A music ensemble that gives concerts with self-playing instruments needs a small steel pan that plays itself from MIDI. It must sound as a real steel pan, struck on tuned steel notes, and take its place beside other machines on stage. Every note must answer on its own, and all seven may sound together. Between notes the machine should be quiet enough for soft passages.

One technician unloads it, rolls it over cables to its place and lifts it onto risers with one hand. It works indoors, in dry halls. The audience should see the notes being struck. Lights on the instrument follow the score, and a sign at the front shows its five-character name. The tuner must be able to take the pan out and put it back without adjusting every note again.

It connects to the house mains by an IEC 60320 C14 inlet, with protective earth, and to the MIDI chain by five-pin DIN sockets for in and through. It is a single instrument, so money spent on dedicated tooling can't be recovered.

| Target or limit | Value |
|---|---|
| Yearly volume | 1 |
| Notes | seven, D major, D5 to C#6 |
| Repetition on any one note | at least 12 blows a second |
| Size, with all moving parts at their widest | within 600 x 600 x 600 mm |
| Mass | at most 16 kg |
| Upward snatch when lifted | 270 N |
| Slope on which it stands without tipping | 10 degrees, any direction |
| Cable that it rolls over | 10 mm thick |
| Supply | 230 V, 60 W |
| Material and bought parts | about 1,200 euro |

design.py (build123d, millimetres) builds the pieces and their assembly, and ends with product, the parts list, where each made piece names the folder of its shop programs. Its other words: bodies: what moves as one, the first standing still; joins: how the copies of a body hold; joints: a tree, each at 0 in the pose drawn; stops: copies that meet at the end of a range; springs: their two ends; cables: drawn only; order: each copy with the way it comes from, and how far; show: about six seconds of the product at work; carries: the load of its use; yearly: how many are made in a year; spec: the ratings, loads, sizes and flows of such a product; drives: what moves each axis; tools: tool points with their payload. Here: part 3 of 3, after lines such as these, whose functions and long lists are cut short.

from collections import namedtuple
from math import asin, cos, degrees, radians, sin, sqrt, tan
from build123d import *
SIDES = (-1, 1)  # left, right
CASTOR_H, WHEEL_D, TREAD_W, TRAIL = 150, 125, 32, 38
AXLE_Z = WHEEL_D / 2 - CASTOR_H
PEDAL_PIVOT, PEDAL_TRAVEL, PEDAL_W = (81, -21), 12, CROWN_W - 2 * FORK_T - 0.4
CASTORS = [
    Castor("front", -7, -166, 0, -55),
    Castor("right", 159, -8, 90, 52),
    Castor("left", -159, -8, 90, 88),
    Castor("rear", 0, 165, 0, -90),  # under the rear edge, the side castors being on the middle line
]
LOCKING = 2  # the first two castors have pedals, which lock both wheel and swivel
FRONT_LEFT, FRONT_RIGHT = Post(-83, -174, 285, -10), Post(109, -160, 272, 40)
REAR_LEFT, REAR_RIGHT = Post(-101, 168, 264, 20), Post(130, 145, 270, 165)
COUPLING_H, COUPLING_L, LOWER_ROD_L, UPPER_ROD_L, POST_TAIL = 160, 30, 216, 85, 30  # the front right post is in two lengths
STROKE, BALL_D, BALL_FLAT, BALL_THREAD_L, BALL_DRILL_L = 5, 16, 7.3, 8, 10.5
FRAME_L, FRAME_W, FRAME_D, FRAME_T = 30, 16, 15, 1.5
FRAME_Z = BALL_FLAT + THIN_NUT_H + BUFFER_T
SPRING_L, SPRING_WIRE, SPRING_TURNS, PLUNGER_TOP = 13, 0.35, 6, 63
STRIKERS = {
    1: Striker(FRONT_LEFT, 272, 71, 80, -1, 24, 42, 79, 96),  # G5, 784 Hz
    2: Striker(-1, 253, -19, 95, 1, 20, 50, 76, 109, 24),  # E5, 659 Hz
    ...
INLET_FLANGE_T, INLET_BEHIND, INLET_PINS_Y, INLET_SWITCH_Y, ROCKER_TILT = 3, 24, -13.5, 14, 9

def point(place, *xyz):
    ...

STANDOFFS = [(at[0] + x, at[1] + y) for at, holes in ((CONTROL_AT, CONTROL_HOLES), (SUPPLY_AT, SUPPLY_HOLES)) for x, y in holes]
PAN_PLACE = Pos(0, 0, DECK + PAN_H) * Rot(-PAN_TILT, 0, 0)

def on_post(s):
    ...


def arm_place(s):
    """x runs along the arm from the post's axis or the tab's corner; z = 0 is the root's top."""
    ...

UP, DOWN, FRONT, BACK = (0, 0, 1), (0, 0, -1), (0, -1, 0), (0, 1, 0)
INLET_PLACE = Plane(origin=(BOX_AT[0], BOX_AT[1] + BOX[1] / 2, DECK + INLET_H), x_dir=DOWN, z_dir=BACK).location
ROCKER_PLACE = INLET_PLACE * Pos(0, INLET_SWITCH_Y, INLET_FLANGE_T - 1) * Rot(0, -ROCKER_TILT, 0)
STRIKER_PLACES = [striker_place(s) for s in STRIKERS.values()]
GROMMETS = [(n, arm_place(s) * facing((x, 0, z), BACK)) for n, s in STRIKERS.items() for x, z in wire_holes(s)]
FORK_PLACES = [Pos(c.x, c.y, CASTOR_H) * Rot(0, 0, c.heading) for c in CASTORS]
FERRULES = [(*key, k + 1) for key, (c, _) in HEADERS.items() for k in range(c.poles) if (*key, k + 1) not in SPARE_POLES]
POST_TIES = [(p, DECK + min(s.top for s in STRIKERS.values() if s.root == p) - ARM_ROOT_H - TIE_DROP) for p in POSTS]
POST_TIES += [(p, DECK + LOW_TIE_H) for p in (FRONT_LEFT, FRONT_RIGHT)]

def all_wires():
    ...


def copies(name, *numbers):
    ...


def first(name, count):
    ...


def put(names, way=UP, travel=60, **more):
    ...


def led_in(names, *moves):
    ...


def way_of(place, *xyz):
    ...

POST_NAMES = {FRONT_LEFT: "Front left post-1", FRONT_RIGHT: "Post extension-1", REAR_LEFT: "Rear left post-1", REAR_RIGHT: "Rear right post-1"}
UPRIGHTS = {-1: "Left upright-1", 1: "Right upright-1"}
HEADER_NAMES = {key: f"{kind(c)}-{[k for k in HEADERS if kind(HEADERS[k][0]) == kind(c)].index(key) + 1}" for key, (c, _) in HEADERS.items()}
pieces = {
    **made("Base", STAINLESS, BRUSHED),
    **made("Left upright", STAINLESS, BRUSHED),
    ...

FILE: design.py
def castor_parts(k, *parts):
    name, n = ("Brake castor", k + 1) if k < LOCKING else ("Castor", k + 1 - LOCKING)
    return [c for part in parts for c in copies(f"{name} {part}", *((2 * n - 1, 2 * n) if part == "guard" else (n,)))]


# The posts' heights and the slots are set once and clamped; they count as frame
bodies = {"frame": ["Base-1"], "rocker": ["Mains rocker-1"], **{f"{c.name} pedal": [f"Brake castor pedal-{k}"] for k, c in enumerate(CASTORS[:LOCKING], 1)}}
joints, stops, springs, drives = [], [], [], []
for (n, s), at in zip(STRIKERS.items(), STRIKER_PLACES):
    bodies[f"striker {n}"] = [f"{part}-{n}" for part in ("Solenoid plunger", "Ball", "Ball nut", "Buffer")]
    joints.append({"name": f"strike {n}", "type": "slide", "on": "frame", "moves": f"striker {n}", "at": at.position, "axis": way_of(at, *DOWN), "range": [0, STROKE]})
    stops += [{"joint": f"strike {n}", "at": 0, "between": [f"Buffer-{n}", f"Solenoid frame-{n}"]}, {"joint": f"strike {n}", "at": STROKE, "between": [f"Ball-{n}", "Bowl-1"]}]
    springs.append({"copy": f"Solenoid spring-{n}", "from": ["frame", point(at, 0, 0, FRAME_Z + FRAME_L)], "to": [f"striker {n}", point(at, 0, 0, FRAME_Z + FRAME_L + SPRING_L)]})
    drives.append({"joint": f"strike {n}", "by": [f"Solenoid coil-{n}", f"Solenoid plunger-{n}"], "rated": 1, "peak": 4, "speed": 700})  # rated at 12 V; peak in a pulse from 24 V
for k, (c, at) in enumerate(zip(CASTORS, FORK_PLACES)):
    bodies[f"{c.name} fork"], bodies[f"{c.name} wheel"] = castor_parts(k, "fork", "guard"), castor_parts(k, "hub", "tyre")
    joints.append({"name": f"{c.name} swivel", "type": "hinge", "on": "frame", "moves": f"{c.name} fork", "at": at.position, "axis": UP})
    joints.append({"name": f"{c.name} axle", "type": "hinge", "on": f"{c.name} fork", "moves": f"{c.name} wheel", "at": point(at, TRAIL, 0, AXLE_Z), "axis": way_of(at, *BACK)})
joints += [
    *[{"name": f"{c.name} brake", "type": "hinge", "on": f"{c.name} fork", "moves": f"{c.name} pedal", "at": point(at, PEDAL_PIVOT[0], 0, PEDAL_PIVOT[1]),
       "axis": way_of(at, *BACK), "range": [0, PEDAL_TRAVEL], "holds_by": [f"Brake castor pedal-{k}", f"Brake castor fork-{k}"]}
      for k, (c, at) in enumerate(zip(CASTORS[:LOCKING], FORK_PLACES), 1)],
    {"name": "mains switch", "type": "hinge", "on": "frame", "moves": "rocker", "at": ROCKER_PLACE.position, "axis": way_of(INLET_PLACE, *BACK),
     "range": [0, 2 * ROCKER_TILT], "holds_by": ["Mains rocker-1", "Mains inlet-1"]},
]

joins = [
    ["Display plate-1", "Base-1", "weld"],  # all welds are TIG
    *[["Crossbar-1", name, "weld"] for name in UPRIGHTS.values()],
    *[["Handle-1", name, "weld"] for name in first("Handle post", 2)],
    *[[f"Arm {n}-1", POST_NAMES[s.root], "weld"] for n, s in STRIKERS.items() if on_post(s)],
    ["Bowl-1", "Skirt-1", "crimp"],  # double seam: the two hooks lock into each other and are rolled tight
    *[[name, "Base-1", "press"] for name in first("Strip stud", 2)],
    *[[name, "Inlet bracket-1", "press"] for name in first("Inlet nut", 2)],
    ["Strain relief-1", "Inlet bracket-1", "snap"],
    *[[f"Header {name}", f"{board.capitalize()} board-1", "solder"] for (board, _), name in HEADER_NAMES.items()],
    *[[f"Plug {name}", f"Header {name}", "snap"] for name in HEADER_NAMES.values()],
    ["Capacitor-1", "Supply board-1", "solder"],
    *[[name, "Display board-1", "solder"] for name in first("Digit", 5)],
    *[[f"Festoon cap-{n}", f"Festoon clip-{n}", "clamp"] for n in range(1, 5)],  # sprung jaws
    *[[f"Post tie-{k + 1}", "Front right post-1" if k == 5 else POST_NAMES[p], "tie"] for k, (p, _) in enumerate(POST_TIES)],
    *[[f"Upright tie-{k + 1}", name, "tie"] for k, name in enumerate(UPRIGHTS.values())],
    *[[name, "Crossbar-1", "tie"] for name in first("Crossbar tie", 2)],
]


def striker_steps(n):
    s, at = STRIKERS[n], STRIKER_PLACES[n - 1]
    unit = [f"Solenoid {part}-{n}" for part in ("frame", "coil", "plunger", "spring")]
    below, behind = way_of(at, *DOWN), way_of(at, 0, -s.side, 0)
    return [put([f"Grommet-{k}" for k, (owner, _) in enumerate(GROMMETS, 1) if owner == n], behind, 6), put(unit, -behind, 15),
            *[put(copies(name, 2 * n - 1, 2 * n), behind, 8) for name in ("Solenoid washer", "Solenoid screw")],
            put(f"Buffer-{n}", below, 15), put(f"Ball nut-{n}", below, 15), put(f"Ball-{n}", below, 15)]


def post_group(post, nut_name):
    """A post with its arms, their strikers and the nut that it stands on, built aside."""
    mine = [n for n, s in STRIKERS.items() if s.root == post]
    steps = [{"put": [POST_NAMES[post]]}, *[put(f"Arm {n}-1", way_of(arm_place(STRIKERS[n]), 1, 0, 0), 20) for n in mine]]
    return {"group": POST_NAMES[post], "steps": steps + [step for n in mine for step in striker_steps(n)] + [put(nut_name, DOWN, 30)]}


def board_steps(board):
    names = [name for key, name in HEADER_NAMES.items() if key[0] == board]
    steps = [{"put": [f"{board.capitalize()} board-1"]}, put([f"Header {name}" for name in names], UP, 10), put([f"Plug {name}" for name in names], UP, 15)]
    return [{"group": board, "steps": steps + ([put("Capacitor-1", UP, 10)] if board == "supply" else [])}, put(f"@{board}")]


order = [
    {"put": ["Base-1"]}, put("Display plate-1"), put(first("Strip stud", 2), DOWN, 20),
]
order += [put(castor_parts(k, "plate", "fork", "guard", "hub", "tyre", *(["pedal"] if k < LOCKING else [])), DOWN) for k in range(len(CASTORS))]
order += [
    put(first("Castor screw", 14), DOWN, 26), put(first("Castor nut", 14), UP, 25),  # each fork is swung aside for the screw over it
    put(first("Inner castor screw", 2), UP, 20), put(first("Inner castor nut", 2), DOWN, 10),
    {"group": "display", "steps": [
        {"put": ["Display board-1"]}, put(first("Digit", 5), FRONT, 10), put(first("Display spacer", 4), FRONT, 15), put("Display cover-1", FRONT, 15),
        put(first("Display screw", 4), FRONT, 21), put(first("Display nut", 4), BACK, 10)]},
    led_in("@display", (0, -8, 0), (0, 0, 60)), put(copies("Display nut", 5, 6, 7, 8), BACK, 6),
    put(first("Transformer screw", 4), DOWN, 76), put(first("Transformer spacer", 4), UP, 80),
    put(["Transformer core-1", "Transformer winding-1"], UP, 80), put(first("Transformer nut", 4), UP, 15),
    {"group": "inlet bracket", "steps": [{"put": ["Inlet bracket-1"]}, led_in(first("Inlet nut", 2), (0, -8, 0), (50, 0, 0))]},
    put("@inlet bracket"), put("Earth stud-1", DOWN, 20),
    *[put(name, UP, 15) for name in ("Earth washer-1", "Earth nut-1", "Earth tag-1", "Earth washer-2", "Earth nut-2", "Deck screw-1")], put("Deck nut-1", DOWN, 8),
    put("Strain relief-1", FRONT, 10), put(["Mains inlet-1", "Mains rocker-1"], BACK, 40), put(first("Inlet screw", 2), BACK, 10),
    put("Inlet cover-1", UP, 70), put(copies("Deck screw", 2, 3), UP, 12),  # the box is wired before it is closed
    put("MIDI bracket-1"), put(copies("Deck screw", 4, 5), UP, 12), put(copies("Deck nut", 2, 3, 4, 5), DOWN, 8),
    put(first("MIDI socket", 2), BACK, 25), put(first("MIDI screw", 4), BACK, 10), led_in(first("MIDI nut", 4), (0, -8, 0), (0, 0, 80)),
    put(first("Standoff", len(STANDOFFS))), put(first("Standoff screw", len(STANDOFFS)), DOWN, 10),
    *board_steps("control"), *board_steps("supply"), put(first("Board screw", len(STANDOFFS)), UP, 10),
    put(first("Ferrule", len(FERRULES)), UP, 15),  # each is crimped on its wire first, then clamped by the plug's screw
    *[put([f"Strip housing-{n}", *copies("Strip contact", 2 * n - 1, 2 * n)]) for n in (1, 2)], put(first("Strip nut", 2), UP, 25),
    {"group": "handle", "steps": [{"put": ["Handle-1"]}, put(first("Handle post", 2), DOWN, 10)]},
    {"group": "bridge", "steps": [
        {"put": ["Crossbar-1"]}, put(list(UPRIGHTS.values()), DOWN, 10), put("@handle"), put(first("Handle screw", 2), DOWN, 20),
        *[put([f"Festoon holder-{n}", *copies("Festoon clip", 2 * n - 1, 2 * n)], DOWN, 10) for n in (1, 2)],
        put(first("Festoon screw", 2), DOWN, 20), put(first("Festoon nut", 2), UP, 10),
        *[step for n, s in enumerate(SIDES, 1) for step in (
            put([f"Spot lamp-{n}", f"Spot lens-{n}"], (s, 0, 0), 25),
            led_in(f"Lamp nut-{n}", (-s * 18, 0, 0), (0, 0, -30)), led_in(f"Lamp sleeve-{n}", (-s * 14, 0, 0), (0, 0, -30)))]]},
    put("@bridge"),
    *[step for n, s in enumerate(SIDES, 1) for step in (
        put(copies("Foot spacer", 2 * n - 1, 2 * n), FRONT, 25), put(copies("Foot screw", 2 * n - 1, 2 * n), (s, 0, 0), 25),
        led_in(copies("Foot nut", 2 * n - 1, 2 * n), (-s * 10, 0, 0), (0, 22, 0), (0, 0, 350)))],
    put("Pull strap-1", (1, 0, 0), 30), put(first("Strap washer", 2), (1, 0, 0), 15), put(first("Strap screw", 2), (1, 0, 0), 20), put(first("Strap nut", 2), (-1, 0, 0), 10),
    {"group": "pan", "steps": [{"put": ["Skirt-1"]}, put("Bowl-1", way_of(PAN_PLACE, *UP), 70)]},
    put("@pan", FRONT, 400),
    *[step for n, s in enumerate(SIDES, 1) for step in (
        put(f"Pan lock washer-{2 * n - 1}", DOWN, 20), put(f"Pan spacer-{n}", FRONT, 30),
        *[led_in(name, (-s * 50, 0, 0), (0, -40, 0), (0, 0, 200)) for name in (f"Pan washer-{n}", f"Pan bolt-{n}")],
        put(f"Pan lock washer-{2 * n}", (s, 0, 0), 15))],
    put("Pan nut-1", (-1, 0, 0), 15), put("Wing nut-1", (1, 0, 0), 15),
    put("Pan lock washer-5", FRONT, 30), put("Pan spacer-3", FRONT, 30), put("Pan lock washer-6", (1, 0, 0), 15), put("Index bolt-1", (1, 0, 0), 40),
    *[led_in(name, (-12, 0, 0), (0, 0, -40)) for name in ("Index washer-1", "Index nut-1")],
]
for k, n in enumerate((2, 6), 1):
    side = STRIKERS[n].root
    order += [{"group": f"arm {n}", "steps": [{"put": [f"Arm {n}-1"]}, *striker_steps(n)]}, led_in(f"@arm {n}", (0, 0, 12), (0, -50, 0), (0, 0, 200)),
              put(f"Arm screw-{k}", (side, 0, 0), 20), put(f"Arm nut-{k}", (-side, 0, 0), 10)]
order += [
    *[step for post, nut_name in ((FRONT_LEFT, "Post nut-1"), (REAR_LEFT, "Post nut-3"), (REAR_RIGHT, "Post nut-4"))
      for step in (post_group(post, nut_name), put(f"@{POST_NAMES[post]}", UP, 40))],
    post_group(FRONT_RIGHT, "Lock nut-2"),
    {"group": "front right post", "steps": [  # its two lengths are screwed together on the bench, where the arm can swing round
        {"put": ["Front right post-1"]}, put("Post nut-2", DOWN, 60), put("Lock nut-1", UP, 30), put("Coupling nut-1", UP, 20), put("@Post extension-1", UP, 20)]},
    put("@front right post", UP, 70),
    put(copies("Post nut", 5, 7, 8), DOWN, 12), put("Post nut-6", DOWN, 12 + POST_TAIL),
    *[put([f"Festoon glass-{n}", *copies("Festoon cap", 2 * n - 1, 2 * n)], DOWN, 15) for n in (1, 2)],
    {"put": first("Post tie", len(POST_TIES)) + first("Upright tie", 2) + first("Crossbar tie", 2), "in_place": "tied"},
    {"put": ["Spiral wrap-1"], "in_place": "wound"},
]


SCALE = sorted(STRIKERS, key=lambda n: STRIKERS[n].key)
CHORDS = [[SCALE[(root + step) % len(SCALE)] for step in (0, 2, 4)] for root in (0, 5, 3, 4, 0, 1, 4, 0)]


def blows(*chords):
    """Each chord is struck and lifted again."""
    return [{"move": {f"strike {n}": depth for n in chord}, "seconds": seconds} for chord in chords for depth, seconds in ((STROKE, 0.12), (0, 0.24))]

product = {
    "name": "Steel pan robot",
    "yearly": 1,
    "pieces": pieces,
    "bodies": bodies,
    "joins": joins,
    "joints": joints,
    "stops": stops,
    "springs": springs,
    "drives": drives,
    "tools": [{"on": f"Ball-{n}", "at": point(at, 0, 0, -BALL_D / 2), "payload_kg": 0} for n, at in zip(STRIKERS, STRIKER_PLACES)],
    # Mains 230 V, 0.3 A: inlet with a T 0.5 A fuse, two-pole switch (the only stop; it cuts every drive), transformer; earth to the stud on the base.
    # 18 V AC, 2.3 A of the rated 3.3: transformer to the supply board's J1; T 3.15 A fuse, rectifier and 10000 uF.
    # 24 V (29 V idle on high mains), 1.1 A mean and 6.4 A for a chord's 9 ms: supply board's J2 to the control board's J1.
    #   Solenoids 2, 3, 4, 1, 5, 6, 7 (0.83 A each): MOSFETs Q1 to Q7, a pair of wires each from J2 to J5; Q8 is spare.
    #   A pulse lasts 5.5 to 9 ms, by the note's velocity, and an 18 V Zener clamp ends its current about 1.5 ms later. The ball needs
    #   15 to 10 ms, so it flies the last of its way unpowered and rebounds. At 14 blows a second a coil takes 1.6 W and 0.23 A rms.
    #   Each coil has a PTC fuse (F1 to F8: holds 0.3 A, trips at 0.6), which cuts off a channel that sticks on or is shorted.
    #   Left and right lamps (0.25 A a side): Q9 and Q10, from J6 by the terminal strips.
    # 5 V, 1 A: converter on the control board, for the controller, the MIDI ports (J7, J8 to the DIN sockets) and the display (J6, 0.2 A).
    "cables": all_wires(),
    "order": order,
    "show": [{"light": True, "seconds": 0.4}, *blows(*[[n] for n in SCALE], *CHORDS)],
    "carries": [{"on": ["Handle-1"], "newtons": 137, "way": UP}],
    "spec": {"grams": 14000, "volts": 230, "watts": 60,
             "loads": [{"on": "Handle-1", "newtons": 270, "way": UP}]},  # snatched up at about twice its weight
}
